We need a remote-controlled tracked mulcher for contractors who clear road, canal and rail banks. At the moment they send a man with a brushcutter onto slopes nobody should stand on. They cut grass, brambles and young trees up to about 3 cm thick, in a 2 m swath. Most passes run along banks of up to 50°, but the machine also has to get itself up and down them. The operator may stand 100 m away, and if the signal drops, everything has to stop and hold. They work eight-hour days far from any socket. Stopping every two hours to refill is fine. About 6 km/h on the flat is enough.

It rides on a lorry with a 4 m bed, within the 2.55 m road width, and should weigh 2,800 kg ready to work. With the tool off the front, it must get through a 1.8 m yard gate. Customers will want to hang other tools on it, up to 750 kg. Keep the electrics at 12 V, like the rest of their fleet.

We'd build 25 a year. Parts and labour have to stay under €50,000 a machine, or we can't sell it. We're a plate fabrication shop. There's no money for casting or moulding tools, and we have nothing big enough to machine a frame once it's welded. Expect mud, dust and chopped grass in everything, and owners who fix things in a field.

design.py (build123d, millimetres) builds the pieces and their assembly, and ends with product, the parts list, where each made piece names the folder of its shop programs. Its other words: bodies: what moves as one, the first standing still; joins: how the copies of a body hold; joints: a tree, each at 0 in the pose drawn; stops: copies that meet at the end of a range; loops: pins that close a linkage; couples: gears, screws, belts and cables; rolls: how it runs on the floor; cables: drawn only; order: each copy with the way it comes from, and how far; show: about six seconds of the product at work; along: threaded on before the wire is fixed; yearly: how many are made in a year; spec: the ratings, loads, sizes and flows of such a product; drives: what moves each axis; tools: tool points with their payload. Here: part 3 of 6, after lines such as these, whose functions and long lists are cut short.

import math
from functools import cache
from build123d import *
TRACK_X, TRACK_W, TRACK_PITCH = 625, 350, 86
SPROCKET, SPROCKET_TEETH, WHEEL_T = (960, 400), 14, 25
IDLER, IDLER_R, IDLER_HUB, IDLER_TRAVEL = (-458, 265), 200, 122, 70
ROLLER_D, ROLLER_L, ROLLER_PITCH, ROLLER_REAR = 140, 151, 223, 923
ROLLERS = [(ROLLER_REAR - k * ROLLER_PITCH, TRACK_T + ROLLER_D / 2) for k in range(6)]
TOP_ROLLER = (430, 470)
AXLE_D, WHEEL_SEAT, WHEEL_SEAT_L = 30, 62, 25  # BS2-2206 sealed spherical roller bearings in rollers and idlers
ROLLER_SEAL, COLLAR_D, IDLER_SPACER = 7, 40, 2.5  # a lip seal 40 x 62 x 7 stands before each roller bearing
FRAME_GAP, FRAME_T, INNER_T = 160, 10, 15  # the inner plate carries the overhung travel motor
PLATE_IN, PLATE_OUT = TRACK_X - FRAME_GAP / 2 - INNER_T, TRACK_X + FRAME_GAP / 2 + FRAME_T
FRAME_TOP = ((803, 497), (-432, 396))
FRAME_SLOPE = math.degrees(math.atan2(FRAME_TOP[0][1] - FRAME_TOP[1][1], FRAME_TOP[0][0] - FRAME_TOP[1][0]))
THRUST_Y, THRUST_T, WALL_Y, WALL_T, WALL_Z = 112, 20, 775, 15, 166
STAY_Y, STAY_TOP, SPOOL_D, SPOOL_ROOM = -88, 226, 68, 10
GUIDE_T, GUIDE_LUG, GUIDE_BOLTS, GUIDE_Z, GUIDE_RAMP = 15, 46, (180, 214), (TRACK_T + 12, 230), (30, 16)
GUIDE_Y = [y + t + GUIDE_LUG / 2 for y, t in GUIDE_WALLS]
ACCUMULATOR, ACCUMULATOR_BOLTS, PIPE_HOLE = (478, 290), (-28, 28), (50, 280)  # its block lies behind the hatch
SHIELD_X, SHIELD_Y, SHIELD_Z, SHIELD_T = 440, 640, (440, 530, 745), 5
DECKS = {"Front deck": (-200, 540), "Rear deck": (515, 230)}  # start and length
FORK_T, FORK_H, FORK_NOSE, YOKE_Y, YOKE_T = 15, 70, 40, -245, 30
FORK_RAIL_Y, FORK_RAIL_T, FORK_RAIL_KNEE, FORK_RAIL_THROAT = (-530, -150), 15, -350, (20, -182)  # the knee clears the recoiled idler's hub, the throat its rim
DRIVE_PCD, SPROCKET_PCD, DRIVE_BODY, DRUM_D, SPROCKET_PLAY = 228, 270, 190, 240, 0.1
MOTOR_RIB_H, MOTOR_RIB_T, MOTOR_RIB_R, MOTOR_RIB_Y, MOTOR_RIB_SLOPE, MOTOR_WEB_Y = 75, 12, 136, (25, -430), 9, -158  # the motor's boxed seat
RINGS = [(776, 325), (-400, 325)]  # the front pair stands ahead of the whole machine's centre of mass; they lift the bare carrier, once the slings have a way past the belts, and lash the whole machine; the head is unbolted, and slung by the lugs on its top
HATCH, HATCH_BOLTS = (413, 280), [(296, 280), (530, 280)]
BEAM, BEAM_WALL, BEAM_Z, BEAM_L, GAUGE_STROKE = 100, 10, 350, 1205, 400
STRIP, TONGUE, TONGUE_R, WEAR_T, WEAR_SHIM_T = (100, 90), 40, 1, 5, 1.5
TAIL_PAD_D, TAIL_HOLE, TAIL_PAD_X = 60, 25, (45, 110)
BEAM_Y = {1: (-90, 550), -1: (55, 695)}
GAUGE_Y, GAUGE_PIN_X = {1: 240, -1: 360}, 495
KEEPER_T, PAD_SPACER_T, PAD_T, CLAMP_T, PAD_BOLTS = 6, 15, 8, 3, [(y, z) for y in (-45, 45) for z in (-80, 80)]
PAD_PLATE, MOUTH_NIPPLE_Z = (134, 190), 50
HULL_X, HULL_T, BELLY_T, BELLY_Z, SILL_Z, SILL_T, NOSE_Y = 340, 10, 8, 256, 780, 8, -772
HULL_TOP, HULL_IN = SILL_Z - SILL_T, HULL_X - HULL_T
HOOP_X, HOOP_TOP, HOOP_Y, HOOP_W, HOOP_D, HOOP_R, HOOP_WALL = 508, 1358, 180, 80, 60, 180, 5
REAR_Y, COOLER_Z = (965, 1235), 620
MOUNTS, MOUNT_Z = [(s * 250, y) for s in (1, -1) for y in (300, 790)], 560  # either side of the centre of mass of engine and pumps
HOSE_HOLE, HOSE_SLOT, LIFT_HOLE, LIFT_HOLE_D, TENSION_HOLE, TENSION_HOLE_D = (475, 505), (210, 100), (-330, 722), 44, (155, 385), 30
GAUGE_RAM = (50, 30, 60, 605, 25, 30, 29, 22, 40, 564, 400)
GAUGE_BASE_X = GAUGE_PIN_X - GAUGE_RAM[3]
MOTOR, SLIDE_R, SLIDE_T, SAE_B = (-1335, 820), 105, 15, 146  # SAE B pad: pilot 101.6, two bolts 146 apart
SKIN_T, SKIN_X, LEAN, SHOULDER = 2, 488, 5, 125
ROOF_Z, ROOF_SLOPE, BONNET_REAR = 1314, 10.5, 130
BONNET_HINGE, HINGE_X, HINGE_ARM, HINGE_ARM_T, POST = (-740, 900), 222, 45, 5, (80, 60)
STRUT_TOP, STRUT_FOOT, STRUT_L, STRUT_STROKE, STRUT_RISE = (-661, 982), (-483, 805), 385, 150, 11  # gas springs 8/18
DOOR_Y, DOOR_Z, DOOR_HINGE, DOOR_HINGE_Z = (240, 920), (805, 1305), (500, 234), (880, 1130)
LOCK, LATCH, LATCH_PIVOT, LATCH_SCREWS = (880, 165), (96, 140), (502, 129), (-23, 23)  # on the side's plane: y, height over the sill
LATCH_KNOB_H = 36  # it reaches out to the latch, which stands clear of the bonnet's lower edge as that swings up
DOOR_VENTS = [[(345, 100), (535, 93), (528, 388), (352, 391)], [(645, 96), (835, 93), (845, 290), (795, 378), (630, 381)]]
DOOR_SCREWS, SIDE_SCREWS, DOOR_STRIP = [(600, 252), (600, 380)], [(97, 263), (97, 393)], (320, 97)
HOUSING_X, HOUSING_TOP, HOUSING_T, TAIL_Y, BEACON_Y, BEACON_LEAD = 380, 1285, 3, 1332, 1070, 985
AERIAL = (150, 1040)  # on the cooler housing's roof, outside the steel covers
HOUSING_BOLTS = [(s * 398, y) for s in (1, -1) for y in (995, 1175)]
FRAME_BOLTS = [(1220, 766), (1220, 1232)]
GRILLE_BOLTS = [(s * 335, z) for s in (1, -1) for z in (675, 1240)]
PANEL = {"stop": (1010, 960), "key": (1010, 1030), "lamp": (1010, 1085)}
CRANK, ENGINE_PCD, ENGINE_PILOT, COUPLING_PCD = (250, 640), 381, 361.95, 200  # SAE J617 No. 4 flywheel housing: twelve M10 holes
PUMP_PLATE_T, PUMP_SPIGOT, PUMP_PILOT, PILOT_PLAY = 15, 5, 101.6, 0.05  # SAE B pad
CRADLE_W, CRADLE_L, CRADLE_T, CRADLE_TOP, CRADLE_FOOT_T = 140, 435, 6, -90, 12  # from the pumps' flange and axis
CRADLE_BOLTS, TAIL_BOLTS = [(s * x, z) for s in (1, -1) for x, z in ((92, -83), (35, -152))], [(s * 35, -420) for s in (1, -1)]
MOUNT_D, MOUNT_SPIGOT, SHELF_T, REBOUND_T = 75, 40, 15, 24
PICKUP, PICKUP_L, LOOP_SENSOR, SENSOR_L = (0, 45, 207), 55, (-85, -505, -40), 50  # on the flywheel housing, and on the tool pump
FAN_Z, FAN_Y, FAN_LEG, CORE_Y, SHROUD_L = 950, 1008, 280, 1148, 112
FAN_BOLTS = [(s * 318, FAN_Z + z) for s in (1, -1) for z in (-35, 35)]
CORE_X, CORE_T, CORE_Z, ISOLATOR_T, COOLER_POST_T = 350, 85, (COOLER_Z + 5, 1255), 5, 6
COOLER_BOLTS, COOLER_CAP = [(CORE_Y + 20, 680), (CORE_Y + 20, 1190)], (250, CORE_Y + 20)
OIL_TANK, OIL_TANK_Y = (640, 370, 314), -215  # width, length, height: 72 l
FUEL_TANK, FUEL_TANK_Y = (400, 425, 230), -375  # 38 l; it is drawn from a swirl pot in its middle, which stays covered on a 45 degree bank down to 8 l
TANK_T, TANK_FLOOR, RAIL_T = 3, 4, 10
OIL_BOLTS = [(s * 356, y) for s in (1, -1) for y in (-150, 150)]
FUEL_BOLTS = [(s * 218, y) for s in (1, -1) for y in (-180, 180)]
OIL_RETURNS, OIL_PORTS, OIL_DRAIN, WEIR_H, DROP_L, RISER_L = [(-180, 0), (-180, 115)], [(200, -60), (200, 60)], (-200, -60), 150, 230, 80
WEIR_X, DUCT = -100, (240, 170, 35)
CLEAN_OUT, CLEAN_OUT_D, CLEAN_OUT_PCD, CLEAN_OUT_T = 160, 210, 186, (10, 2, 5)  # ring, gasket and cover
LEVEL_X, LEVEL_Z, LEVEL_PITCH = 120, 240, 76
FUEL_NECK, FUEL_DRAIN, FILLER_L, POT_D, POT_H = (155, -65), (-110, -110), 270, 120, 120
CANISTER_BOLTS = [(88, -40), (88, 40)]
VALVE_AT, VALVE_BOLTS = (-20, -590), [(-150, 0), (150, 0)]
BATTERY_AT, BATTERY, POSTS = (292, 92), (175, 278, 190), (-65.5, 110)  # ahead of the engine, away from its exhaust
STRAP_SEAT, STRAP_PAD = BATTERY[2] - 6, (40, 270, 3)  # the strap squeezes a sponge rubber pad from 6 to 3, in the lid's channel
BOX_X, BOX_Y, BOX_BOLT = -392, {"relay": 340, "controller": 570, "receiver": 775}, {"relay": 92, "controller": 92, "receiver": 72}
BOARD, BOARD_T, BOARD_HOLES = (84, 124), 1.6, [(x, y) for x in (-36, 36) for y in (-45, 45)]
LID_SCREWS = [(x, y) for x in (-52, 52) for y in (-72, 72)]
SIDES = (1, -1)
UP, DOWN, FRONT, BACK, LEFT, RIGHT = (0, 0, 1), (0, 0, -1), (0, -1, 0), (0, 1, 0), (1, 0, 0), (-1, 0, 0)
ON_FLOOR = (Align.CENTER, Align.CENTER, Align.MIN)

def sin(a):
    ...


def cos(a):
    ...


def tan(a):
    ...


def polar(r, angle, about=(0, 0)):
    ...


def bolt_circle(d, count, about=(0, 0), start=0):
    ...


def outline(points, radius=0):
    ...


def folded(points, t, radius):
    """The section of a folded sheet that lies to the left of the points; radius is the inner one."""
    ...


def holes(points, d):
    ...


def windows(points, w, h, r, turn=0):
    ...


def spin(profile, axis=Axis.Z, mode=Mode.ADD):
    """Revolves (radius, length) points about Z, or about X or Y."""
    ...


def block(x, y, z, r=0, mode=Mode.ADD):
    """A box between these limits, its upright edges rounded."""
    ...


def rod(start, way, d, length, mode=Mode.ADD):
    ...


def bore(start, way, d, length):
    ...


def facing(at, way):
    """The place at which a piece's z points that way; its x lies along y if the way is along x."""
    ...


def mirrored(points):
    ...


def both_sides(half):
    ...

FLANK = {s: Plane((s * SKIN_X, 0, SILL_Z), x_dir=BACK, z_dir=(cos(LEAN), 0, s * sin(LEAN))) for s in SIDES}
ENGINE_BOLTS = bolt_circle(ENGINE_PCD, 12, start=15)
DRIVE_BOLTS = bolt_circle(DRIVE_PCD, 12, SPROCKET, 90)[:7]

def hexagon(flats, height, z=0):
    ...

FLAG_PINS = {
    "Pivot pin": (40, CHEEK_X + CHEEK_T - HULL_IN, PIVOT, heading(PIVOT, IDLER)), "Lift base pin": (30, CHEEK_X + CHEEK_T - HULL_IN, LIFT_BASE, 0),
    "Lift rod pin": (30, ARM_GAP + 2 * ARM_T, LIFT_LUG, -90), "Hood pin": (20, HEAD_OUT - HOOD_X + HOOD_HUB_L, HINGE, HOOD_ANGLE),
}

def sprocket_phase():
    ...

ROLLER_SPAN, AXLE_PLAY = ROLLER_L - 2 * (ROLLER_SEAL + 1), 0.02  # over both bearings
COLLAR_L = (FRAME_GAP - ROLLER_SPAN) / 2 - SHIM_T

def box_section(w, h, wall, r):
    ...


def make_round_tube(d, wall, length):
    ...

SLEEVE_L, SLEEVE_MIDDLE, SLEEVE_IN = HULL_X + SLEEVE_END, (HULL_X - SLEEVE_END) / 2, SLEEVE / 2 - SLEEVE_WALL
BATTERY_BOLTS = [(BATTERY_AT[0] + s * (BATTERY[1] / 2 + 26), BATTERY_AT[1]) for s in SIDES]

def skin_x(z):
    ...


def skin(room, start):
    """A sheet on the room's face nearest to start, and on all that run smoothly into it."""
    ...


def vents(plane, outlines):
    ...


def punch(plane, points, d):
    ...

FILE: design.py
def make_strut_stud():
    """A gas spring's 10 mm ball stud, M6."""
    with BuildPart() as ball:
        hexagon(8, 3.85)
        spin([(0, -12.5), (3, -12.5), (3, 0), (2.7, 0), (2.7, STRUT_RISE), (0, STRUT_RISE)])
        with Locations((0, 0, STRUT_RISE)):
            Sphere(5)
    return ball.part


def ball_socket(x, way):
    rod((x, 0, STRUT_RISE - 3), UP, 16, 10)
    rod((x + way * 6.4, 0, STRUT_RISE), (way, 0, 0), 10, 13.6)
    with Locations((x, 0, STRUT_RISE)):
        Sphere(5.1, mode=Mode.SUBTRACT)


def make_strut_tube():
    with BuildPart() as tube:
        rod((20, 0, STRUT_RISE), LEFT, 18, 192)
        bore((26, 0, STRUT_RISE), LEFT, 8.2, 186)
        ball_socket(0, 1)
    return tube.part


def make_strut_rod():
    with BuildPart() as ram:
        rod((STRUT_L - 20, 0, STRUT_RISE), RIGHT, 8, STRUT_L - STRUT_STROKE - 48)
        ball_socket(STRUT_L, -1)
    return ram.part


POST_H, APRON_BOLTS = 155, (868, 915)


def make_hinge_post():
    with BuildPart() as post:
        with BuildSketch():
            box_section(*POST, 6, 12)
        extrude(amount=POST_H)
        bore((-POST[0], BONNET_HINGE[0] - NOSE_Y - POST[1] / 2, BONNET_HINGE[1] - HULL_TOP), LEFT, 12.2, 2 * POST[0])
        for z in APRON_BOLTS:
            bore((0, -POST[1] / 2, z - HULL_TOP), BACK, 6, 6)
    return post.part


def make_apron():
    top, knee, hem = 936, 845, (NOSE_Y - 24, 770)
    skirt = Plane((0, *hem), x_dir=LEFT, z_dir=(0, hem[1] - knee, NOSE_Y - hem[0]))
    scallop = [(95, -5), (150, 28, 15), (200, 28, 15), (235, 14, 15), (295, 14, 20), (325, 44), (325, -5)]
    with BuildPart() as apron:
        with BuildSketch(Plane.YZ):
            add(folded([hem, (NOSE_Y, knee), (NOSE_Y, top)], 3, 4))
        extrude(amount=320, both=True)
        for points in (scallop, mirrored(scallop)):
            extrude(skirt * outline(points), 8, both=True, mode=Mode.SUBTRACT)
        for s in SIDES:
            for x in (HINGE_X - HINGE_ARM, HINGE_X + HINGE_ARM):  # the hinge arms swing out through these slots, and stop at their ends
                block((s * x - 9, s * x + 9), (NOSE_Y - 5, NOSE_Y), (BONNET_HINGE[1] - 20, top), mode=Mode.SUBTRACT)
            for z in APRON_BOLTS:
                bore((s * HINGE_X, NOSE_Y, z), FRONT, 6.6, 3)
    return apron.part


def make_door(side):
    low, top = DOOR_Z
    with BuildPart() as room:
        extrude(Plane.XZ * outline([(side * 4, low), (side * skin_x(low), low), (side * skin_x(top), top, SHOULDER), (side * 4, top)]), 1000, both=True)
        extrude(Plane.YZ * outline([(DOOR_Y[0], 700), (DOOR_Y[1], 700), (DOOR_Y[1], 1160, 40), (775, top + 10), (DOOR_Y[0], top + 10)]), 600, both=True,
            mode=Mode.INTERSECT)
    with BuildPart() as door:
        add(skin(room.part, (side * 200, 500, top)))
        vents(FLANK[side], DOOR_VENTS)
        punch(FLANK[side], DOOR_SCREWS, 6.5)
        with BuildSketch(FLANK[side]):  # the lock's barrel has two flats
            with Locations(LOCK):
                Circle(9.6)
                Rectangle(20, 16.2, mode=Mode.INTERSECT)
        extrude(amount=2 * SKIN_T, both=True, mode=Mode.SUBTRACT)
    return door.part


def make_door_bow():
    low, top = DOOR_Z[0] + 5, DOOR_Z[1]
    with BuildPart() as bow:
        with BuildSketch(Plane.XZ):
            add(outline([(skin_x(low), low), (skin_x(top), top, SHOULDER), (15, top), (15, top - 25), (skin_x(top) - 23, top - 25, SHOULDER - 25),
                (skin_x(low) - 25, low)]))
        extrude(amount=2, both=True)
    return bow.part


def make_door_strip():
    with BuildPart() as strip:
        block((-7, 7), (-70, 70), (0, 3), 3)
    return strip.part


LEAF_T = 8


def make_door_leaf(z):
    """Its straight edge meets the hoop when the door stands square."""
    r, inner = DOOR_HINGE[1] - HOOP_Y - HOOP_W / 2, skin_x(z) + SKIN_T / cos(LEAN) - DOOR_HINGE[0]
    with BuildPart() as leaf:
        with BuildSketch():
            add(outline([(r, 60, 12), (inner, 75), (inner, 12), (1 - r, 1 - r, 12), (r, 1 - r, r - 0.5)]))
            holes([(0, 0)], 12.2)
        extrude(amount=LEAF_T)
    return leaf.part


def make_door_lug():
    r = DOOR_HINGE[1] - HOOP_Y - HOOP_W / 2
    with BuildPart() as lug:
        with BuildSketch():
            add(outline(both_sides([(r, -r), (r, r, r - 1)])))
            holes([(0, 0)], 12.2)
        extrude(amount=-LEAF_T)
    return lug.part


DOOR_POST, DOOR_POST_L, DOOR_POST_Y = (20, 40), 200, 923


def make_door_post():
    with BuildPart() as post:
        with BuildSketch(Plane.XY.offset(-5)):
            box_section(*DOOR_POST, 2, 4)
        extrude(amount=DOOR_POST_L + 5)
        split(bisect_by=Plane((0, 0, 0), z_dir=(sin(LEAN), 0, cos(LEAN))))
    return post.part


LOCK_GRIP, CAM_T = SKIN_T + DOOR_POST[0], 4


def make_lock_barrel():
    with BuildPart() as barrel:
        spin([(6.55, 2.5), (10.5, 2.5), (11.5, 0), (9.5, 0), (9.5, 0.2 - LOCK_GRIP), (6.55, 0.2 - LOCK_GRIP)])
        for y in ((8, 10), (-10, -8)):
            block((-10, 10), y, (-LOCK_GRIP, 0), mode=Mode.SUBTRACT)
    return barrel.part


def make_lock_plug():
    with BuildPart() as plug:
        rod((0, 0, 2.5), DOWN, 13, LOCK_GRIP + 2.5)
        block((-4, 4), (-4, 4), (0.2 - LOCK_GRIP - CAM_T, -LOCK_GRIP))
        block((-4, 4), (-1, 1), (-6, 2.5), mode=Mode.SUBTRACT)
        bore((0, 0, 0.2 - LOCK_GRIP - CAM_T), UP, 6, 12)
    return plug.part

def make_lock_cam():
    with BuildPart() as cam:
        block((-9, 45), (-8, 8), (-LOCK_GRIP - CAM_T, -LOCK_GRIP), 4)
        block((-4.05, 4.05), (-4.05, 4.05), (-LOCK_GRIP - CAM_T, -LOCK_GRIP), mode=Mode.SUBTRACT)
    return cam.part


def make_latch_base():
    reach = HOOP_Y - HOOP_W / 2 - LATCH_PIVOT[1]
    with BuildPart() as base:
        block((-8, 8), (-5, reach), (-15, 15))
        block((-8, 8), (reach - 3, reach), (-30, 30))
        for z in LATCH_SCREWS:
            bore((0, reach, z), FRONT, 4.5, 3)
        block((-8, 8), (-5, reach - 3), (-10.2, 10.2), mode=Mode.SUBTRACT)
        rod((0, 0, -12), UP, 5, 24)
    return base.part


def make_latch_strap():
    """The rubber strap is pulled over the keeper's knob."""
    eye = LATCH[0] - LATCH_PIVOT[1]
    with BuildPart() as strap:
        block((-5, 5), (eye - 24, 5), (-10, 10), 4)
        rod((0, eye - 24, -24), UP, 14, 48)
        bore((0, 0, -10), UP, 5.1, 20)
        block((-5, 5), (eye - 4.2, eye + 12), (-5.5, 5.5), mode=Mode.SUBTRACT)
    return strap.part


def make_latch_keeper():
    with BuildPart() as keeper:
        spin([(0, -12), (3, -12), (3, 0), (8, 0), (8, 3), (4, 6), (4, LATCH_KNOB_H - 5.5), (5.5, LATCH_KNOB_H - 4), (4, LATCH_KNOB_H), (0, LATCH_KNOB_H)])
    return keeper.part


def make_work_lamp():
    """z = 0 is the roof; the lamp looks level toward -y."""
    with BuildPart() as lamp:
        spin([(0, -16), (4, -16), (4, 0), (16, 0), (16, 8), (10, 14), (10, 42), (0, 42)])
        for depth, size in ((0, 1), (22, 1), (50, 0.8), (70, 0.45)):
            with BuildSketch(LAMP_FACE.offset(-depth)):
                Ellipse(72 * size, 47 * size)
        loft(ruled=True)
    return lamp.part


LAMP_FACE = Plane(Rot(-ROOF_SLOPE, 0, 0) * facing((0, -48, 80), FRONT))


def make_lamp_lens():
    with BuildPart() as lens:
        for height, size in ((0, 0.86), (6, 0.76)):
            with BuildSketch(LAMP_FACE.offset(height)):
                Ellipse(72 * size, 45 * size)
        loft()
    return lens.part


def make_beacon_base():
    with BuildPart() as base:
        spin([(0, -22), (6, -22), (6, 0), (70, 0), (70, 20), (62, 30), (62, 64), (0, 64)])
    return base.part


def make_beacon_lens():
    with BuildPart() as lens:
        spin([(0, 64), (58, 64), (58, 102), (66, 106), (66, 134, 14), (0, 144)])
    return lens.part


def make_aerial():
    with BuildPart() as aerial:
        spin([(0, -22), (6, -22), (6, 0), (15, 0), (15, 14), (8, 24), (6, 100, 4), (0, 100)])
    return aerial.part


def make_cooler_housing():
    length = REAR_Y[1] - REAR_Y[0]
    with BuildPart() as housing:
        with BuildSketch(Plane.XZ.offset(-REAR_Y[0])):
            add(folded(both_sides([(416, COOLER_Z + HOUSING_T), (HOUSING_X, COOLER_Z + HOUSING_T), (HOUSING_X, HOUSING_TOP)]), HOUSING_T, 4))
        extrude(amount=-length)
        with BuildSketch(Plane.YZ):
            with Locations((1125, 930)):
                with GridLocations(20, 62, 7, 8):
                    SlotOverall(50, 9, rotation=90)
            with Locations(*FRAME_BOLTS):
                Circle(4.5)
        extrude(amount=HOUSING_X, both=True, mode=Mode.SUBTRACT)
        for y, z in PANEL.values():
            bore((0, y, z), RIGHT, 22.3, HOUSING_X)
        for x, y in HOUSING_BOLTS:
            bore((x, y, COOLER_Z), UP, 9, HOUSING_T)
        bore((0, BEACON_Y, HOUSING_TOP), DOWN, 13, HOUSING_T)
        bore((0, BEACON_LEAD, HOUSING_TOP), DOWN, 12, HOUSING_T)
        bore((*AERIAL, HOUSING_TOP), DOWN, 13, HOUSING_T)
        bore((*COOLER_CAP, HOUSING_TOP), DOWN, 66, HOUSING_T)
    return housing.part


TAIL_Z = COOLER_Z + 10


def make_tail_band():
    with BuildPart() as rim:
        with BuildSketch(Plane.XZ.offset(-TAIL_Y)):
            add(folded(both_sides([(-HOUSING_X, TAIL_Z), (-HOUSING_X, HOUSING_TOP + 0.5)]), HOUSING_T, 7))
        extrude(amount=TAIL_Y - FRAME_BOLTS[0][0] + 15)
        for y, z in FRAME_BOLTS:
            bore((-2 * HOUSING_X, y, z), LEFT, 9, 4 * HOUSING_X)
    return rim.part


def make_band_strap():
    """Hooks round the tail's corner."""
    x, (y, _) = HOUSING_X + HOUSING_T, FRAME_BOLTS[0]
    with BuildPart() as strap:
        with BuildSketch():
            add(folded([(x - 25, TAIL_Y + HOUSING_T), (x, TAIL_Y + HOUSING_T), (x, y - 15)], HOUSING_T, HOUSING_T))
        extrude(amount=12, both=True)
        bore((x, y, 0), LEFT, 9, HOUSING_T)
    return strap.part


def make_tail_plate():
    with BuildPart() as plate:
        with BuildSketch(Plane.XZ):
            add(outline(both_sides([(HOUSING_X, TAIL_Z), (HOUSING_X, HOUSING_TOP + 0.5, 7)])))
            windows([(0, 957)], 630, 530, 25)
            holes(GRILLE_BOLTS, 9)
        extrude(amount=HOUSING_T)
    return plate.part


def make_grille():
    with BuildPart() as grille:
        with BuildSketch(Plane.XZ):
            with Locations((0, 957)):
                RectangleRounded(704, 600, 10)
                with GridLocations(20, 130, 31, 4):
                    SlotOverall(122, 15, rotation=90, mode=Mode.SUBTRACT)
            holes(GRILLE_BOLTS, 9)
        extrude(amount=2)
    return grille.part


# Engine bay

ENGINE_FEET = [(x, y - CRANK[0]) for x, y in MOUNTS]
FOOT_Z, HEAD_TOP, CANISTER_Y = MOUNT_Z + 50 - CRANK[1], 390, 240


def make_engine():
    """The origin lies on the crankshaft, in the flywheel housing's face."""
    with BuildPart() as engine:
        spin([(ENGINE_PILOT / 2, 0), (202, 0), (202, 70), (150, 90), (0, 90), (0, 70), (ENGINE_PILOT / 2, 70)], Axis.Y)
        block((-130, 130), (90, 610), (-90, 300), 20)  # crankcase and block
        block((-110, 110), (120, 600), (-205, -90), 30)  # sump
        rod((0, 560, -205), DOWN, 24, 10)  # its drain plug
        rod((-166, 250, 140), UP, 80, 150)  # fuel filter with water trap
        block((-105, 105), (110, 600), (300, HEAD_TOP), 12)
        block((-68, 68), (125, 585), (HEAD_TOP, 455), 30)  # rocker cover
        block((-150, 110), (610, 640), (-80, 240), 10)  # timing case
        block((-200, -130), (330, 560), (150, 280), 15)  # injection pump
        block((-165, -105), (150, 560), (315, 370), 20)  # inlet manifold
        block((105, 160), (150, 560), (305, 355), 20)  # exhaust manifold
        rod((0, 455, 455), UP, 45, 18)  # oil filler
        rod((205, 400, 310), BACK, 120, 130)  # turbocharger
        rod((185, 510, 170), BACK, 125, 130)  # alternator
        rod((-170, 90, 55), BACK, 95, 210)  # starter
        rod((-130, 420, 60), RIGHT, 80, 95)  # oil filter
        rod((0, 640, 200), BACK, 110, 30)  # water pump
        for x, y in ENGINE_FEET:
            block(sorted((math.copysign(125 if y > 90 else 185, x), x + math.copysign(40, x))), (y - 40, y + 40), (FOOT_Z, FOOT_Z + 14))
            bore((x, y, FOOT_Z), UP, 13.5, 14)
        rod(PICKUP, DOWN, 30, 12)
        bore(PICKUP, DOWN, 16, 30)
        bore((0, 70, 0), BACK, 60.1, 600)
        for x, z in ENGINE_BOLTS:
            bore((x, 0, z), BACK, 10, 20)
        for s in SIDES:
            for x, y in CANISTER_BOLTS:
                bore((s * x, CANISTER_Y + y, HEAD_TOP), DOWN, 8, 18)
    return engine.part


def make_crankshaft():
    """The flywheel's register centres the coupling."""
    with BuildPart() as crank:
        spin([(0, 25), (115.03, 25), (115.03, 20), (150, 20), (150, 60), (45, 60), (45, 69.9), (30, 69.9), (30, 640.1), (70, 640.1), (70, 668), (0, 668)], Axis.Y)
        for x, z in bolt_circle(COUPLING_PCD, 4):
            bore((x, 25, z), BACK, 8, 18)
    return crank.part


def spline(play):
    """SAE B shaft: 13 teeth, 16/32 pitch."""
    return outline([polar(r + play, k * 360 / 13 + a) for k in range(13) for r, a in ((9.4, -9), (10.9, -4), (10.9, 4), (9.4, 9))])


def make_coupling():
    with BuildPart() as coupling:
        spin([(0, -2), (32, -2), (32, 15), (115, 15), (115, 25), (0, 25)], Axis.Y)
        extrude(Plane.XZ * spline(0.04), 30, both=True, mode=Mode.SUBTRACT)
        for x, z in bolt_circle(COUPLING_PCD, 4):
            bore((x, 15, z), BACK, 9, 10)
    return coupling.part


def make_pump_plate(stock=False):
    """Its spigot centres it in the flywheel housing, and the pumps' pilot is bored true to that; stock gives the plate as it is cut."""
    with BuildPart() as plate:
        with BuildSketch(Plane.XZ.offset(-PUMP_SPIGOT)):
            Circle(208)
            holes([(0, 0)], PUMP_PILOT + PILOT_PLAY)
            holes(bolt_circle(SAE_B, 2) + CRADLE_BOLTS, 12)
            holes(ENGINE_BOLTS, 11)
        extrude(amount=PUMP_PLATE_T + PUMP_SPIGOT)
        if not stock:
            r = (ENGINE_PILOT - PILOT_PLAY) / 2
            spin([(r, 0), (210, 0), (210, PUMP_SPIGOT), (r, PUMP_SPIGOT)], Axis.Y, Mode.SUBTRACT)
    return plate.part


def make_cradle_foot():
    with BuildPart() as foot:
        with BuildSketch(Plane.XZ):
            add(outline(both_sides([(78, -172, 6), (110, -100, 20), (110, -65, 12), (70, -65, 12), (50, -82, 12)])))
            holes(CRADLE_BOLTS, 13.5)
        extrude(amount=CRADLE_FOOT_T)
    return foot.part


def make_cradle():
    """Carries the pumps' tail from the flywheel housing, so that both move together on the engine's mounts."""
    root, tip = CRADLE_TOP - 75, CRADLE_TOP - 35
    with BuildPart() as cradle:
        with BuildSketch(Plane.XZ.offset(CRADLE_FOOT_T)):
            add(folded(both_sides([(CRADLE_W / 2, root), (CRADLE_W / 2, CRADLE_TOP)]), CRADLE_T, 10))
        extrude(amount=CRADLE_L - CRADLE_FOOT_T)
        extrude(Plane.YZ * outline([(-CRADLE_FOOT_T, root), (-CRADLE_L, tip), (-CRADLE_L, root)]), CRADLE_W, both=True, mode=Mode.SUBTRACT)
        for x, y in TAIL_BOLTS:
            bore((x, y, CRADLE_TOP), DOWN, 13.5, CRADLE_T)
    return cradle.part


PUMP_Y = (-135, -300, -465)  # the two travel pumps and the tool pump


def make_pump_case():
    with BuildPart() as case:
        spin([(0, -640), (50, -640), (50, 0), (PUMP_PILOT / 2, 0), (PUMP_PILOT / 2, 9), (0, 9)], Axis.Y)
        extrude(Plane.XZ * outline([(-110, 0, 16), (0, -68, 55), (110, 0, 16), (0, 68, 55)]), 14)
        for y in PUMP_Y:
            block((-85, 85), (y - 72, y + 72), (CRADLE_TOP, 85), 18)
            block((-60, 60), (y - 30, y + 30), (85, 118), 6)  # its proportional control
        block((-48, 48), (-650, -555), (-58, 58), 15)  # gear pumps
        bore(LOOP_SENSOR, LEFT, 14, 16)  # the gauge port, behind a shuttle valve between both sides of the tool loop
        bore((0, 9, 0), FRONT, 25.1, 600)
        for x, _ in bolt_circle(SAE_B, 2):
            bore((x, 0, 0), FRONT, 14, 14)
        for x, y in TAIL_BOLTS:
            bore((x, y, CRADLE_TOP), UP, 12, 22)
    return case.part


def make_sensor(thread, length):
    """A screw-in sensor with a keyed plug; z = 0 is its seat."""
    with BuildPart() as sensor:
        hexagon(22, 10)
        spin([(0, -length), (thread / 2, -length), (thread / 2, 0), (10, 0), (10, 32), (7, 34), (7, SENSOR_L), (0, SENSOR_L)])
    return sensor.part


def make_pump_shaft():
    with BuildPart() as shaft:
        rod((0, 13, 0), FRONT, 25, 603.9)
        extrude(Plane.XZ.offset(-13) * spline(0), -25)
    return shaft.part


MOUNT_STUD = SHELF_T + REBOUND_T + 20


def make_engine_mount():
    """Bonded round a through stud; its spigot stands in the shelf and the rebound pad lies under that, so the engine can't leave it."""
    r, spigot = MOUNT_D / 2, MOUNT_SPIGOT / 2
    with BuildPart() as mount:
        spin([(0, -MOUNT_STUD), (6, -MOUNT_STUD), (6, -SHELF_T), (spigot, -SHELF_T), (spigot, 0), (r, 0), (r, 50), (6, 50), (6, 87), (0, 87)])
    return mount.part


CANISTER = (290, 95)  # its axis, from the engine's middle and over the cylinder head


def canister(s, d, length):
    x, z = s * CANISTER[0], CANISTER[1]
    block(sorted((s * 76, x)), (-60, 60), (0, 8))
    block((x - 35, x + 35), (-60, 60), (0, z))
    rod((x, -length / 2, z), BACK, d, length)
    for u, y in CANISTER_BOLTS:
        bore((s * u, y, 0), UP, 9, 8)


def make_air_cleaner():
    with BuildPart() as cleaner:
        canister(-1, 160, 330)
        rod((-CANISTER[0], -195, CANISTER[1]), BACK, 172, 70)
        rod((-CANISTER[0], 165, CANISTER[1]), BACK, 56, 35)
    return cleaner.part


def make_silencer():
    x, z = CANISTER[0] + 30, CANISTER[1] + 20
    with BuildPart() as silencer:
        canister(1, 150, 360)
        with BuildLine() as pipe:  # the tail pipe, clear of door and cooler housing as the engine rocks
            FilletPolyline((x, 170, z), (x, 270, z), (x, 420, z + 85), (x + 100, 420, z + 85), radius=50)
        sweep(Plane((x, 170, z), z_dir=BACK) * Face(Wire.make_circle(20)), pipe.wire())
    return silencer.part


def make_cooler():
    with BuildPart() as cooler:
        block((-CORE_X, CORE_X), (CORE_Y, CORE_Y + CORE_T), CORE_Z, 6)
        rod((0, CORE_Y - SHROUD_L, FAN_Z), BACK, 530, SHROUD_L)  # the fan's shroud
        bore((0, CORE_Y + 6, FAN_Z), FRONT, 520, SHROUD_L + 6)
        block((-290, 290), (CORE_Y + CORE_T - 6, CORE_Y + CORE_T), (COOLER_Z + 50, 1205), mode=Mode.SUBTRACT)
        rod((*COOLER_CAP, CORE_Z[1]), UP, 40, HOUSING_TOP - CORE_Z[1])  # the filler neck, and its cap over the housing's roof
        rod((*COOLER_CAP, HOUSING_TOP), UP, 58, 16)
        for s in SIDES:
            for y, z in COOLER_BOLTS:
                bore((s * CORE_X, y, z), (-s, 0, 0), 8, 16)
        for x, z in FAN_BOLTS:
            bore((x, CORE_Y, z), BACK, 8, 16)
    return cooler.part


def make_cooler_post():
    """An A-frame on the deck; the cooler hangs in rubber between two of them."""
    (y, _), (_, top) = COOLER_BOLTS
    with BuildPart() as post:
        with BuildSketch(Plane.YZ):
            add(outline([(y - 128, COOLER_Z), (y + 22, COOLER_Z), (y + 22, top + 24, 18), (y - 20, top + 24, 18)]))
            add(outline([(y - 90, COOLER_Z + 40, 10), (y - 20, COOLER_Z + 40, 10), (y - 20, top - 150, 5)]), mode=Mode.SUBTRACT)
            holes(COOLER_BOLTS, 20)
        extrude(amount=COOLER_POST_T / 2, both=True)
    return post.part


def make_isolator():
    """One half of a stepped rubber mount with a steel sleeve and washer; z = 0 is its seat on the post."""
    with BuildPart() as isolator:
        spin([(4.25, -COOLER_POST_T / 2), (10, -COOLER_POST_T / 2), (10, 0), (15, 0), (15, ISOLATOR_T), (4.25, ISOLATOR_T)])
    return isolator.part


def make_cooler_seal():
    """Shuts the gap between cooler and housing, so that no hot air comes back round the core; drawn squeezed."""
    with BuildPart() as seal:
        with BuildSketch(Plane.XZ):
            add(outline(both_sides([(HOUSING_X - HOUSING_T, COOLER_Z), (HOUSING_X - HOUSING_T, HOUSING_TOP - HOUSING_T, 4)])))
            add(outline(both_sides([(CORE_X, COOLER_Z), (CORE_X, CORE_Z[1])])), mode=Mode.SUBTRACT)
        extrude(amount=-15)
    return seal.part


FAN_MOTOR_BOLTS, FAN_PILOT = bolt_circle(106.4, 2), 82.55  # SAE A pad


def make_fan_bracket():
    with BuildPart() as bracket:
        with BuildSketch(Plane.XY.offset(FAN_Z)):
            add(folded(both_sides([(-342, CORE_Y - 6), (-FAN_LEG, CORE_Y - 6), (-FAN_LEG, FAN_Y)]), 6, 8))
        extrude(amount=60, both=True)
        bore((0, FAN_Y, FAN_Z), BACK, FAN_PILOT + 0.25, 6)
        for x, _ in FAN_MOTOR_BOLTS:
            bore((x, FAN_Y, FAN_Z), BACK, 11, 6)
        for x, z in FAN_BOLTS:
            bore((x, CORE_Y, z), FRONT, 9, 6)
        with BuildSketch(Plane((0, FAN_Y, FAN_Z), x_dir=LEFT, z_dir=BACK)):  # the air passes through it
            with Locations((-165, 0), (165, 0)):
                RectangleRounded(170, 76, 20)
        extrude(amount=6, mode=Mode.SUBTRACT)
    return bracket.part


def make_fan_guard():
    """Between the bracket's legs and just before the shroud. ISO 13857 asks for 20 between a slot of 8 and the blades; they are 25 away."""
    slots = [(x, z) for x in range(-260, 261, 10) for z in range(-232, 233, 58) if 30 < math.hypot(x, z) and math.hypot(x, abs(z) + 22) < 266]
    with BuildPart() as guard:
        with BuildSketch(Plane.XZ):
            RectangleRounded(2 * (FAN_LEG - 6), 540, 150)
            holes([(0, 0)], 38)
            windows(slots, 8, 54, 4)
        extrude(amount=2)
    return guard.part


def make_fan_motor_case():
    with BuildPart() as case:
        block((-66, 66), (-12, 0), (-48, 48))
        block((-38, 38), (-80, -12), (-42, 42), 10)
        block((-25, 25), (-70, -20), (42, 80), 6)  # its reversing valve
        rod((0, 0, 0), BACK, FAN_PILOT, 6)
        bore((0, 6, 0), FRONT, 20.1, 66)
        for x, _ in FAN_MOTOR_BOLTS:
            bore((x, 0, 0), FRONT, 11.2, 12)
    return case.part


def make_fan_motor_shaft():
    with BuildPart() as shaft:
        spin([(0, -59.9), (10, -59.9), (10, 6.1), (15, 6.1), (15, 40), (10, 40), (10, 69), (0, 69)], Axis.Y)
        block((8, 11), (40, 70), (-10, 10), mode=Mode.SUBTRACT)  # a driving flat
        bore((0, 69, 0), FRONT, 8, 22)
    return shaft.part


def make_fan():
    with BuildPart() as fan:
        rod((0, 40, 0), BACK, 150, 35)
        for k in range(7):
            extrude(Plane(Rot(0, k * 360 / 7, 0) * Pos(0, 62, 0) * Rot(0, 0, 22)) * outline([(-30, -2), (30, -2), (30, 2), (-30, 2)]).moved(Pos(0, 0, 60)), 190)
        with BuildSketch(Plane.XZ.offset(-40)):
            Circle(10.03)
            with Locations((13.03, 0)):
                Rectangle(10, 30, mode=Mode.SUBTRACT)
        extrude(amount=-30, mode=Mode.SUBTRACT)
        bore((0, 70, 0), BACK, 9, 5)
    return fan.part


def make_tank_wrap(size, necks):
    w, length, h = size
    with BuildPart() as wrap:
        with BuildSketch(Plane.YZ):
            add(folded(both_sides([(length / 2, 0), (length / 2, h)]), TANK_T, 6))
        extrude(amount=w / 2, both=True)
        for x, y in necks:
            bore((x, y, h), DOWN, 40, TANK_T)
    return wrap.part


def make_tank_end(size):
    _, length, h = size
    with BuildPart() as end:
        with BuildSketch(Plane.YZ):
            add(outline(both_sides([(length / 2 - TANK_T, 0), (length / 2 - TANK_T, h - TANK_T, 6)])))
        extrude(amount=TANK_T / 2, both=True)
    return end.part


def make_oil_tank_baffle():
    """A weir; its small corner notches let the tank drain."""
    y = OIL_TANK[1] / 2 - TANK_T
    with BuildPart() as weir:
        with BuildSketch(Plane.YZ):
            add(outline(both_sides([(y - 20, 0), (y, 20), (y, WEIR_H)])))
        extrude(amount=TANK_T / 2, both=True)
    return weir.part


def make_suction_duct():
    """Seal-welded to the floor over both ports, and open only at the tank's middle."""
    length, w, h = DUCT
    with BuildPart() as duct:
        with BuildSketch(Plane.YZ):
            add(folded(both_sides([(w / 2, 0), (w / 2, h)]), TANK_T, TANK_T))
        extrude(amount=length)
    return duct.part


def make_duct_end():
    _, w, h = DUCT
    with BuildPart() as end:
        with BuildSketch(Plane.YZ):
            add(outline(both_sides([(w / 2 - 1, 0), (w / 2 - 1, h - 1, 5)])))
        extrude(amount=TANK_T)
    return end.part


def make_tank_floor(size, bolts, ports, d):
    with BuildPart() as floor:
        with BuildSketch():
            RectangleRounded(2 * bolts[0][0] + 32, size[1] + 12, 6)
            holes(bolts, 9)
            holes(ports, d)
        extrude(amount=TANK_FLOOR)
    return floor.part


def make_oil_tank_wrap():
    with BuildPart() as wrap:
        add(make_tank_wrap(OIL_TANK, OIL_RETURNS))
        bore((0, 0, OIL_TANK[2]), DOWN, CLEAN_OUT, TANK_T)
        for s in SIDES:
            bore((LEVEL_X, -OIL_TANK[1] / 2, LEVEL_Z + s * LEVEL_PITCH / 2), BACK, 10.5, TANK_T)
    return wrap.part


def make_clean_out(layer, opening, hole):
    """The clean-out's ring, gasket or cover."""
    with BuildPart() as disc:
        with BuildSketch():
            Circle(CLEAN_OUT_D / 2)
            holes([(0, 0)], opening)
            holes(bolt_circle(CLEAN_OUT_PCD, 6), hole)
        extrude(amount=CLEAN_OUT_T[layer])
    return disc.part


def make_clean_out_ring():
    return make_clean_out(0, CLEAN_OUT, 8)


def make_clean_out_gasket():
    return make_clean_out(1, CLEAN_OUT, 9)


def make_clean_out_cover():
    return make_clean_out(2, 40, 9)


def make_level_gauge():
    """z = 0 is the tank's wall."""
    with BuildPart() as gauge:
        block((-16, 16), (-LEVEL_PITCH / 2 - 16, LEVEL_PITCH / 2 + 16), (0, 22), 10)
        for s in SIDES:
            rod((0, s * LEVEL_PITCH / 2, 0), DOWN, 10, 14)
    return gauge.part


def make_oil_tank_floor():
    return make_tank_floor(OIL_TANK, OIL_BOLTS, OIL_PORTS + [OIL_DRAIN], 32)


def make_fuel_tank_wrap():
    return make_tank_wrap(FUEL_TANK, [FUEL_NECK, (0, 0)])


def make_fuel_tank_floor():
    return make_tank_floor(FUEL_TANK, FUEL_BOLTS, [FUEL_DRAIN], 18)


def make_filler_tube():
    return make_round_tube(50, 3, FILLER_L)


def make_drop_pipe():
    return make_round_tube(50, 3, DROP_L)


def make_riser():
    return make_round_tube(50, 3, RISER_L)


def make_swirl_pot():
    """The engine's return keeps it full; a small hole at its foot lets the tank's fuel in."""
    with BuildPart() as pot:
        add(make_round_tube(POT_D, 3, POT_H))
        bore((0, 0, 8 - POT_H / 2), BACK, 6, POT_D)
    return pot.part


def make_drain_plug():
    """DIN 908, M16 x 1.5."""
    with BuildPart() as plug:
        spin([(0, -12), (8, -12), (8, 0), (10.5, 0), (10.5, 3), (0, 3)])
        with BuildSketch(Plane.XY.offset(3)):
            RegularPolygon(4, 6, major_radius=False)
        extrude(amount=-7.5, mode=Mode.SUBTRACT)
    return plug.part


def make_tank_neck():
    with BuildPart() as neck:
        spin([(16, 0), (28, 0), (28, 20), (21, 20), (21, 38), (16, 38)])
    return neck.part


def make_screw_on(d, height):
    """A cap, filter or fitting on a neck's M42 x 2 thread."""
    with BuildPart() as cap:
        spin([(21, 0), (d / 2, 0), (d / 2, height, 6), (0, height), (0, 19), (21, 19)])
    return cap.part


def make_fuel_pick_up():
    with BuildPart() as head:
        add(make_screw_on(60, 40))
        rod((0, 0, 19), DOWN, 18, FUEL_TANK[2] + 34)  # dip tube, return and level sender
    return head.part


def make_valve_block():
    with BuildPart() as valve:
        block((-165, 165), (-45, 45), (0, 12), 6)
        block((-130, 130), (-45, 45), (12, 85), 4)
        for k in range(6):  # lift, float, hood, two gauges, brakes and tension
            rod(((k - 2.5) * 42, -80, 48), BACK, 36, 160)
        for k in (0, 2, 3, 4):  # flow regulators, in the lines to the rod sides
            rod(((k - 2.5) * 42, -25, 85), UP, 22, 18)
        rod((105, -22, 85), UP, 36, 55)  # the unloader
        for x, y in VALVE_BOLTS:
            bore((x, y, 0), UP, 9, 12)
    return valve.part


def make_battery():
    w, length, h = BATTERY
    with BuildPart() as battery:
        block((-w / 2, w / 2), (-length / 2, length / 2), (0, h - 18), 6)
        block((-w / 2 + 45, w / 2), (-length / 2, length / 2), (h - 18, h), 6)
        for s in SIDES:
            rod((POSTS[0], s * POSTS[1], h - 18), UP, 18, 17)
        block((-20.2, 20.2), (-length, length), (STRAP_SEAT, h), mode=Mode.SUBTRACT)  # the lid's channel for a strap
    return battery.part


def make_battery_strap():
    end, top = BATTERY[1] / 2, STRAP_SEAT + STRAP_PAD[2]
    leg = end + 0.5
    with BuildPart() as strap:
        with BuildSketch(Plane.YZ):
            add(folded(both_sides([(-end - 42, 0), (-leg, 0), (-leg, top)]), 3, 3))
        extrude(amount=20, both=True)
        for x, _ in BATTERY_BOLTS:
            bore((0, x - BATTERY_AT[0], 0), UP, 9, 3)
    return strap.part


def make_strap_pad():
    with BuildPart() as pad:
        Box(*STRAP_PAD, align=ON_FLOOR)
    return pad.part


def make_post_clamp(fused):
    """z = 0 is the top of the battery's post."""
    with BuildPart() as clamp:
        block((-18, 18), (-20, 20), (-15, 8), 6)
        if fused:
            block((-22, 22), (-25, 65), (8, 40), 4)
        bore((0, 0, 0), DOWN, 18, 15)
    return clamp.part


def sealed_case(name, height):
    reach = BOX_BOLT[name]
    block((-25, 25), (-reach - 9, reach + 9), (0, 5), 6)
    block((-60, 60), (12 - reach, reach - 12), (0, height), 8)
    for s in SIDES:
        bore((0, s * reach, 0), UP, 6.6, 5)


def make_controller():
    with BuildPart() as case:
        sealed_case("controller", 45)
        block((20, 52), (-55, 55), (45, 70), 5)  # its keyed plug
    return case.part


def make_receiver():
    with BuildPart() as case:
        sealed_case("receiver", 60)
        rod((-20, 30, 60), UP, 12, 14)  # the aerial's socket
        block((20, 52), (-40, 10), (60, 80), 5)
    return case.part


RELAY_BOX_H, BOARD_Z, RELAY_GLANDS = 55, 12, (-48, -24, 0, 24, 48)


def make_relay_box():
    with BuildPart() as box:
        sealed_case("relay", RELAY_BOX_H)
        block((-57, 57), (-66, 66), (4, RELAY_BOX_H), 3, Mode.SUBTRACT)
        for y in RELAY_GLANDS:
            rod((60, y, 40), LEFT, 20, 16)
            bore((56, y, 40), LEFT, 14, 20)
        for x, y in BOARD_HOLES:
            rod((x, y, 4), UP, 7, BOARD_Z - 4)
            bore((x, y, BOARD_Z), DOWN, 3, 8)
        for x, y in LID_SCREWS:
            bore((x, y, RELAY_BOX_H), DOWN, 4, 12)
    return box.part


def make_relay_lid():
    with BuildPart() as lid:
        block((-60, 60), (-80, 80), (0, 4), 8)
        for x, y in LID_SCREWS:
            bore((x, y, 0), UP, 4.5, 4)
    return lid.part


def make_stop_board():
    with BuildPart() as board:
        with BuildSketch():
            Rectangle(*BOARD)
            holes(BOARD_HOLES, 3.2)
        extrude(amount=BOARD_T)
    return board.part


def make_panel_body():
    """The 22 mm body of a stop button, key switch or lamp, with its contacts."""
    with BuildPart() as body:
        spin([(0, -45), (10, -45), (10, -16), (11, -16), (11, 0), (15, 0), (15, 9), (0, 9)])
    return body.part


def make_stop_head():
    with BuildPart() as head:
        spin([(0, 9), (10, 9), (10, 20), (20, 22), (20, 36, 5), (0, 39)])
    return head.part


def make_switch_key():
    with BuildPart() as key:
        rod((0, 0, 9), UP, 19, 3)
        block((-1.5, 1.5), (-11, 11), (12, 40))
    return key.part


def make_pilot_lens():
    with BuildPart() as lens:
        spin([(0, 9), (13, 9), (13, 16, 4), (0, 18)])
    return lens.part


# Where each copy stands; of a piece that both sides have, the left side's copies come first

def across(s, x, y, z):
    """On side s, x from the middle, with the piece's z pointing outward."""
    return facing((s * x, y, z), (s, 0, 0))


def inward(s, x, y, z):
    return facing((s * x, y, z), (-s, 0, 0))


def turned(s, x, y, z):
    """On side s, with the piece's x pointing outward."""
    return Pos(s * x, y, z) * Rot(0, 0, 90 - 90 * s)


def on_flank(s, at, out):
    return FLANK[s].location * Pos(*at, s * out) * Rot(90 - 90 * s, 0, 0)


def flagged(name, x):
    """Both copies of a flag pin, their x along the flag."""
    _, _, at, way = FLAG_PINS[name]
    return [Pos(0, *at) * Rot(way, 0, 0) * across(s, x, 0, 0) for s in SIDES]


def ram_rod(place, size, base, end):
    return place * Pos(math.dist(base, end) - size[3], 0, 0)


def bearing_pair(wheel, length):
    """The two bearings of a wheel, each from its outer face inward."""
    return [wheel * Rot(90 + 90 * s, 0, 0) * Pos(0, 0, -length / 2) for s in SIDES]


FLIP = Rot(180, 0, 0)
HERE = [Location()]
ALL_ROLLERS = ROLLERS + [TOP_ROLLER]
PHASE = sprocket_phase()
DRUMS = [Pos(s * TRACK_X, *SPROCKET) * Rot(PHASE, 0, 0) * across(s, 0, 0, 0) for s in SIDES]
ROLLER_AT = [across(s, TRACK_X, *p) for s in SIDES for p in ALL_ROLLERS]
IDLER_AT = [across(s, TRACK_X, *IDLER) for s in SIDES]
SLEEVES = [turned(s, SLEEVE_MIDDLE, y, BEAM_Z) for s in SIDES for y in BEAM_Y[s]]
BEAMS = [turned(s, PLATE_OUT - FRAME_T - BEAM_L / 2, y, BEAM_Z) for s in SIDES for y in BEAM_Y[s]]
MOUTHS = [turned(s, HULL_X, y, BEAM_Z) for s in SIDES for y in BEAM_Y[s]]
BEAM_FACES, MOUTH_FACES = ([p * Rot(a, 0, 0) for p in places for a in range(0, 360, 90)] for places in (BEAMS, MOUTHS))
WIPER_X = KEEPER_T + PAD_SPACER_T
LUG_Y, FORK_X = GAUGE_RAM[5] / 2 + 5.2, FRAME_GAP / 2 - 1 - FORK_T / 2

AT = {
    "Track": [Pos(s * TRACK_X, 0, 0) for s in SIDES],
    "Left inner plate": [Pos(PLATE_IN + INNER_T / 2, 0, 0)],
    "Right inner plate": [Pos(-PLATE_IN - INNER_T / 2, 0, 0)],
    "Outer plate": [Pos(s * (PLATE_OUT - FRAME_T / 2), 0, 0) for s in SIDES],
    "Beam": BEAMS,
    "Tail pad": [p * Pos(x - BEAM_L / 2, 0, BEAM / 2 + WEAR_SHIM_T) for p in BEAM_FACES for x in TAIL_PAD_X],
    "Tail shim": [p * Pos(x - BEAM_L / 2, 0, BEAM / 2) for p in BEAM_FACES for x in TAIL_PAD_X],
    "Thrust wall": [Pos(s * TRACK_X, THRUST_Y, 0) for s in SIDES],
    "Frame wall": [Pos(s * TRACK_X, WALL_Y, 0) for s in SIDES],
    "Guide stay": [Pos(s * TRACK_X, STAY_Y, 0) for s in SIDES],
    "Motor rib": [Pos(s * PLATE_IN, *SPROCKET) * Rot(slope, 0, 0) * Pos(0, 0, v * (MOTOR_RIB_R + MOTOR_RIB_T / 2)) * Rot(0, 90 - 90 * s, 0)
        for s in SIDES for v, slope in ((1, MOTOR_RIB_SLOPE), (-1, 0))],
    "Motor web": [turned(s, PLATE_IN, SPROCKET[0] + MOTOR_WEB_Y, SPROCKET[1] - MOTOR_RIB_R) for s in SIDES],
    "Guide lug": [Pos(s * (TRACK_X + (GUIDE_T + WALL_T) / 2), y, 0) for s in SIDES for y in GUIDE_Y],
    **{name: [Pos(s * TRACK_X, y, FRAME_TOP[1][1] + (y - FRAME_TOP[1][0]) * tan(FRAME_SLOPE) - 6) * Rot(FRAME_SLOPE, 0, 0) for s in SIDES]
        for name, (y, _) in DECKS.items()},
    "Fork rail": [Pos(s * TRACK_X, 0, IDLER[1] + v * ((FORK_H + FORK_RAIL_T) / 2 + 0.5)) for s in SIDES for v in SIDES],

    "Rod lug": [turned(s, GAUGE_PIN_X, GAUGE_Y[s] + u * LUG_Y, BEAM_Z) for s in SIDES for u in SIDES],
    "Hose shield": [turned(s, 0, SHIELD_Y, 0) for s in SIDES],
    "Ring strap": [turned(s, PLATE_OUT + 11, *p) for s in SIDES for p in RINGS],
    "Lifting ring": [turned(s, PLATE_OUT + 11, *p) for s in SIDES for p in RINGS],
    "Hatch": [Pos(s * (PLATE_OUT + 1.5), *HATCH) for s in SIDES],
    "Hatch bolt": [across(s, PLATE_OUT + 3, *p) for s in SIDES for p in HATCH_BOLTS],
    "Fork arm": [Pos(s * (TRACK_X + u * FORK_X), *IDLER) for s in SIDES for u in SIDES],
    "Axle set screw": [facing((s * (TRACK_X + u * FORK_X), IDLER[0] - AXLE_D / 2 - 25, IDLER[1]), FRONT) for s in SIDES for u in SIDES],
    "Fork yoke": [Pos(s * TRACK_X, YOKE_Y, IDLER[1]) for s in SIDES],
    "Tensioner barrel": [facing((s * TRACK_X, THRUST_Y, IDLER[1]), FRONT) for s in SIDES],
    "Tensioner rod": [facing((s * TRACK_X, THRUST_Y, IDLER[1]), FRONT) for s in SIDES],
    "Tensioner bolt": [facing((s * TRACK_X, THRUST_Y + THRUST_T, IDLER[1]), BACK) for s in SIDES],
    "Yoke bolt": [facing((s * TRACK_X, YOKE_Y, IDLER[1]), FRONT) for s in SIDES],
    "Accumulator": [Pos(s * (PLATE_IN + INNER_T), *ACCUMULATOR) * Rot(0, 90 - 90 * s, 0) for s in SIDES],
    "Accumulator bolt": [inward(s, PLATE_IN, ACCUMULATOR[0], ACCUMULATOR[1] + z) for s in SIDES for z in ACCUMULATOR_BOLTS],
    "Idler hub": IDLER_AT,
    "Idler disc": [Pos(s * TRACK_X, *IDLER) for s in SIDES],
    "Idler axle": IDLER_AT,
    "Idler bearing outer": [p for wheel in IDLER_AT for p in bearing_pair(wheel, IDLER_HUB)],
    "Idler bearing inner": [p for wheel in IDLER_AT for p in bearing_pair(wheel, IDLER_HUB)],
    "Idler spacer": [p for wheel in IDLER_AT for p in bearing_pair(wheel, IDLER_HUB + 2 * IDLER_SPACER)],
    "Tension grommet": [inward(s, PLATE_IN, *TENSION_HOLE) for s in SIDES],
    "Track roller": ROLLER_AT,
    "Roller axle": ROLLER_AT,
    "Bearing spacer": ROLLER_AT,
    "Roller bearing outer": [p for wheel in ROLLER_AT for p in bearing_pair(wheel, ROLLER_SPAN)],
    "Roller bearing inner": [p for wheel in ROLLER_AT for p in bearing_pair(wheel, ROLLER_SPAN)],
    "Axle collar": [wheel * Pos(0, 0, -(ROLLER_SPAN + COLLAR_L) / 2) for wheel in ROLLER_AT],
    "Roller seal": [p * FLIP for wheel in ROLLER_AT for p in bearing_pair(wheel, ROLLER_L - 2 * ROLLER_SEAL)],
    "Axle shim": [wheel * Pos(0, 0, -FRAME_GAP / 2) for wheel in ROLLER_AT],
    "Outer axle bolt": [across(s, PLATE_OUT, *p) for s in SIDES for p in ROLLERS],
    "Top axle bolt": [across(s, PLATE_OUT, *TOP_ROLLER) for s in SIDES],
    "Axle nut": [inward(s, PLATE_IN, *p) for s in SIDES for p in ALL_ROLLERS],
    "Track guide": [Pos(s * TRACK_X, 0, 0) for s in SIDES],
    "Guide bolt": [inward(s, TRACK_X - GUIDE_T / 2, y, z) for s in SIDES for y in GUIDE_Y for z in GUIDE_BOLTS],
    "Travel motor case": [across(s, TRACK_X, *SPROCKET) for s in SIDES],
    "Travel motor drum": DRUMS,
    "Travel motor bolt": [inward(s, PLATE_IN, *p) for s in SIDES for p in DRIVE_BOLTS],
    "Sprocket": [Pos(s * TRACK_X, *SPROCKET) * Rot(PHASE, 0, 0) for s in SIDES],
    "Sprocket screw": [drum * Pos(*p, WHEEL_T / 2) for drum in DRUMS for p in bolt_circle(SPROCKET_PCD, 8)],
    "Gauge barrel": [turned(s, GAUGE_BASE_X, GAUGE_Y[s], BEAM_Z) for s in SIDES],
    "Gauge rod": [turned(s, GAUGE_BASE_X, GAUGE_Y[s], BEAM_Z) for s in SIDES],
    "Gauge pin": [facing((s * x, GAUGE_Y[s] - s * (LUG_Y + 5), BEAM_Z), (0, -s, 0)) for s in SIDES for x in (GAUGE_BASE_X, GAUGE_PIN_X)],
    "Base lug": [turned(s, GAUGE_BASE_X, GAUGE_Y[s] + u * LUG_Y, BEAM_Z) for s in SIDES for u in SIDES],
    "Strip keeper": [p * Rot(a, 0, 0) * Pos(KEEPER_T / 2, 0, 0) for p in MOUTHS for a in (0, 180)],
    "Pad spacer": [p * Pos(KEEPER_T + PAD_SPACER_T / 2, 0, 0) for p in MOUTHS],
    "Mouth nipple": [p * facing((KEEPER_T + PAD_SPACER_T / 2, -PAD_PLATE[0] / 2, MOUTH_NIPPLE_Z), FRONT) for p in MOUTHS],
    "Beam wiper": [p * Pos(WIPER_X + PAD_T / 2, 0, 0) for p in MOUTHS],
    "Pad clamp": [p * Pos(WIPER_X + PAD_T + CLAMP_T / 2, 0, 0) for p in MOUTHS],
    "Pad bolt": [across(s, HULL_X + WIPER_X + PAD_T + CLAMP_T, y + u, BEAM_Z + v) for s in SIDES for y in BEAM_Y[s] for u, v in PAD_BOLTS],
}
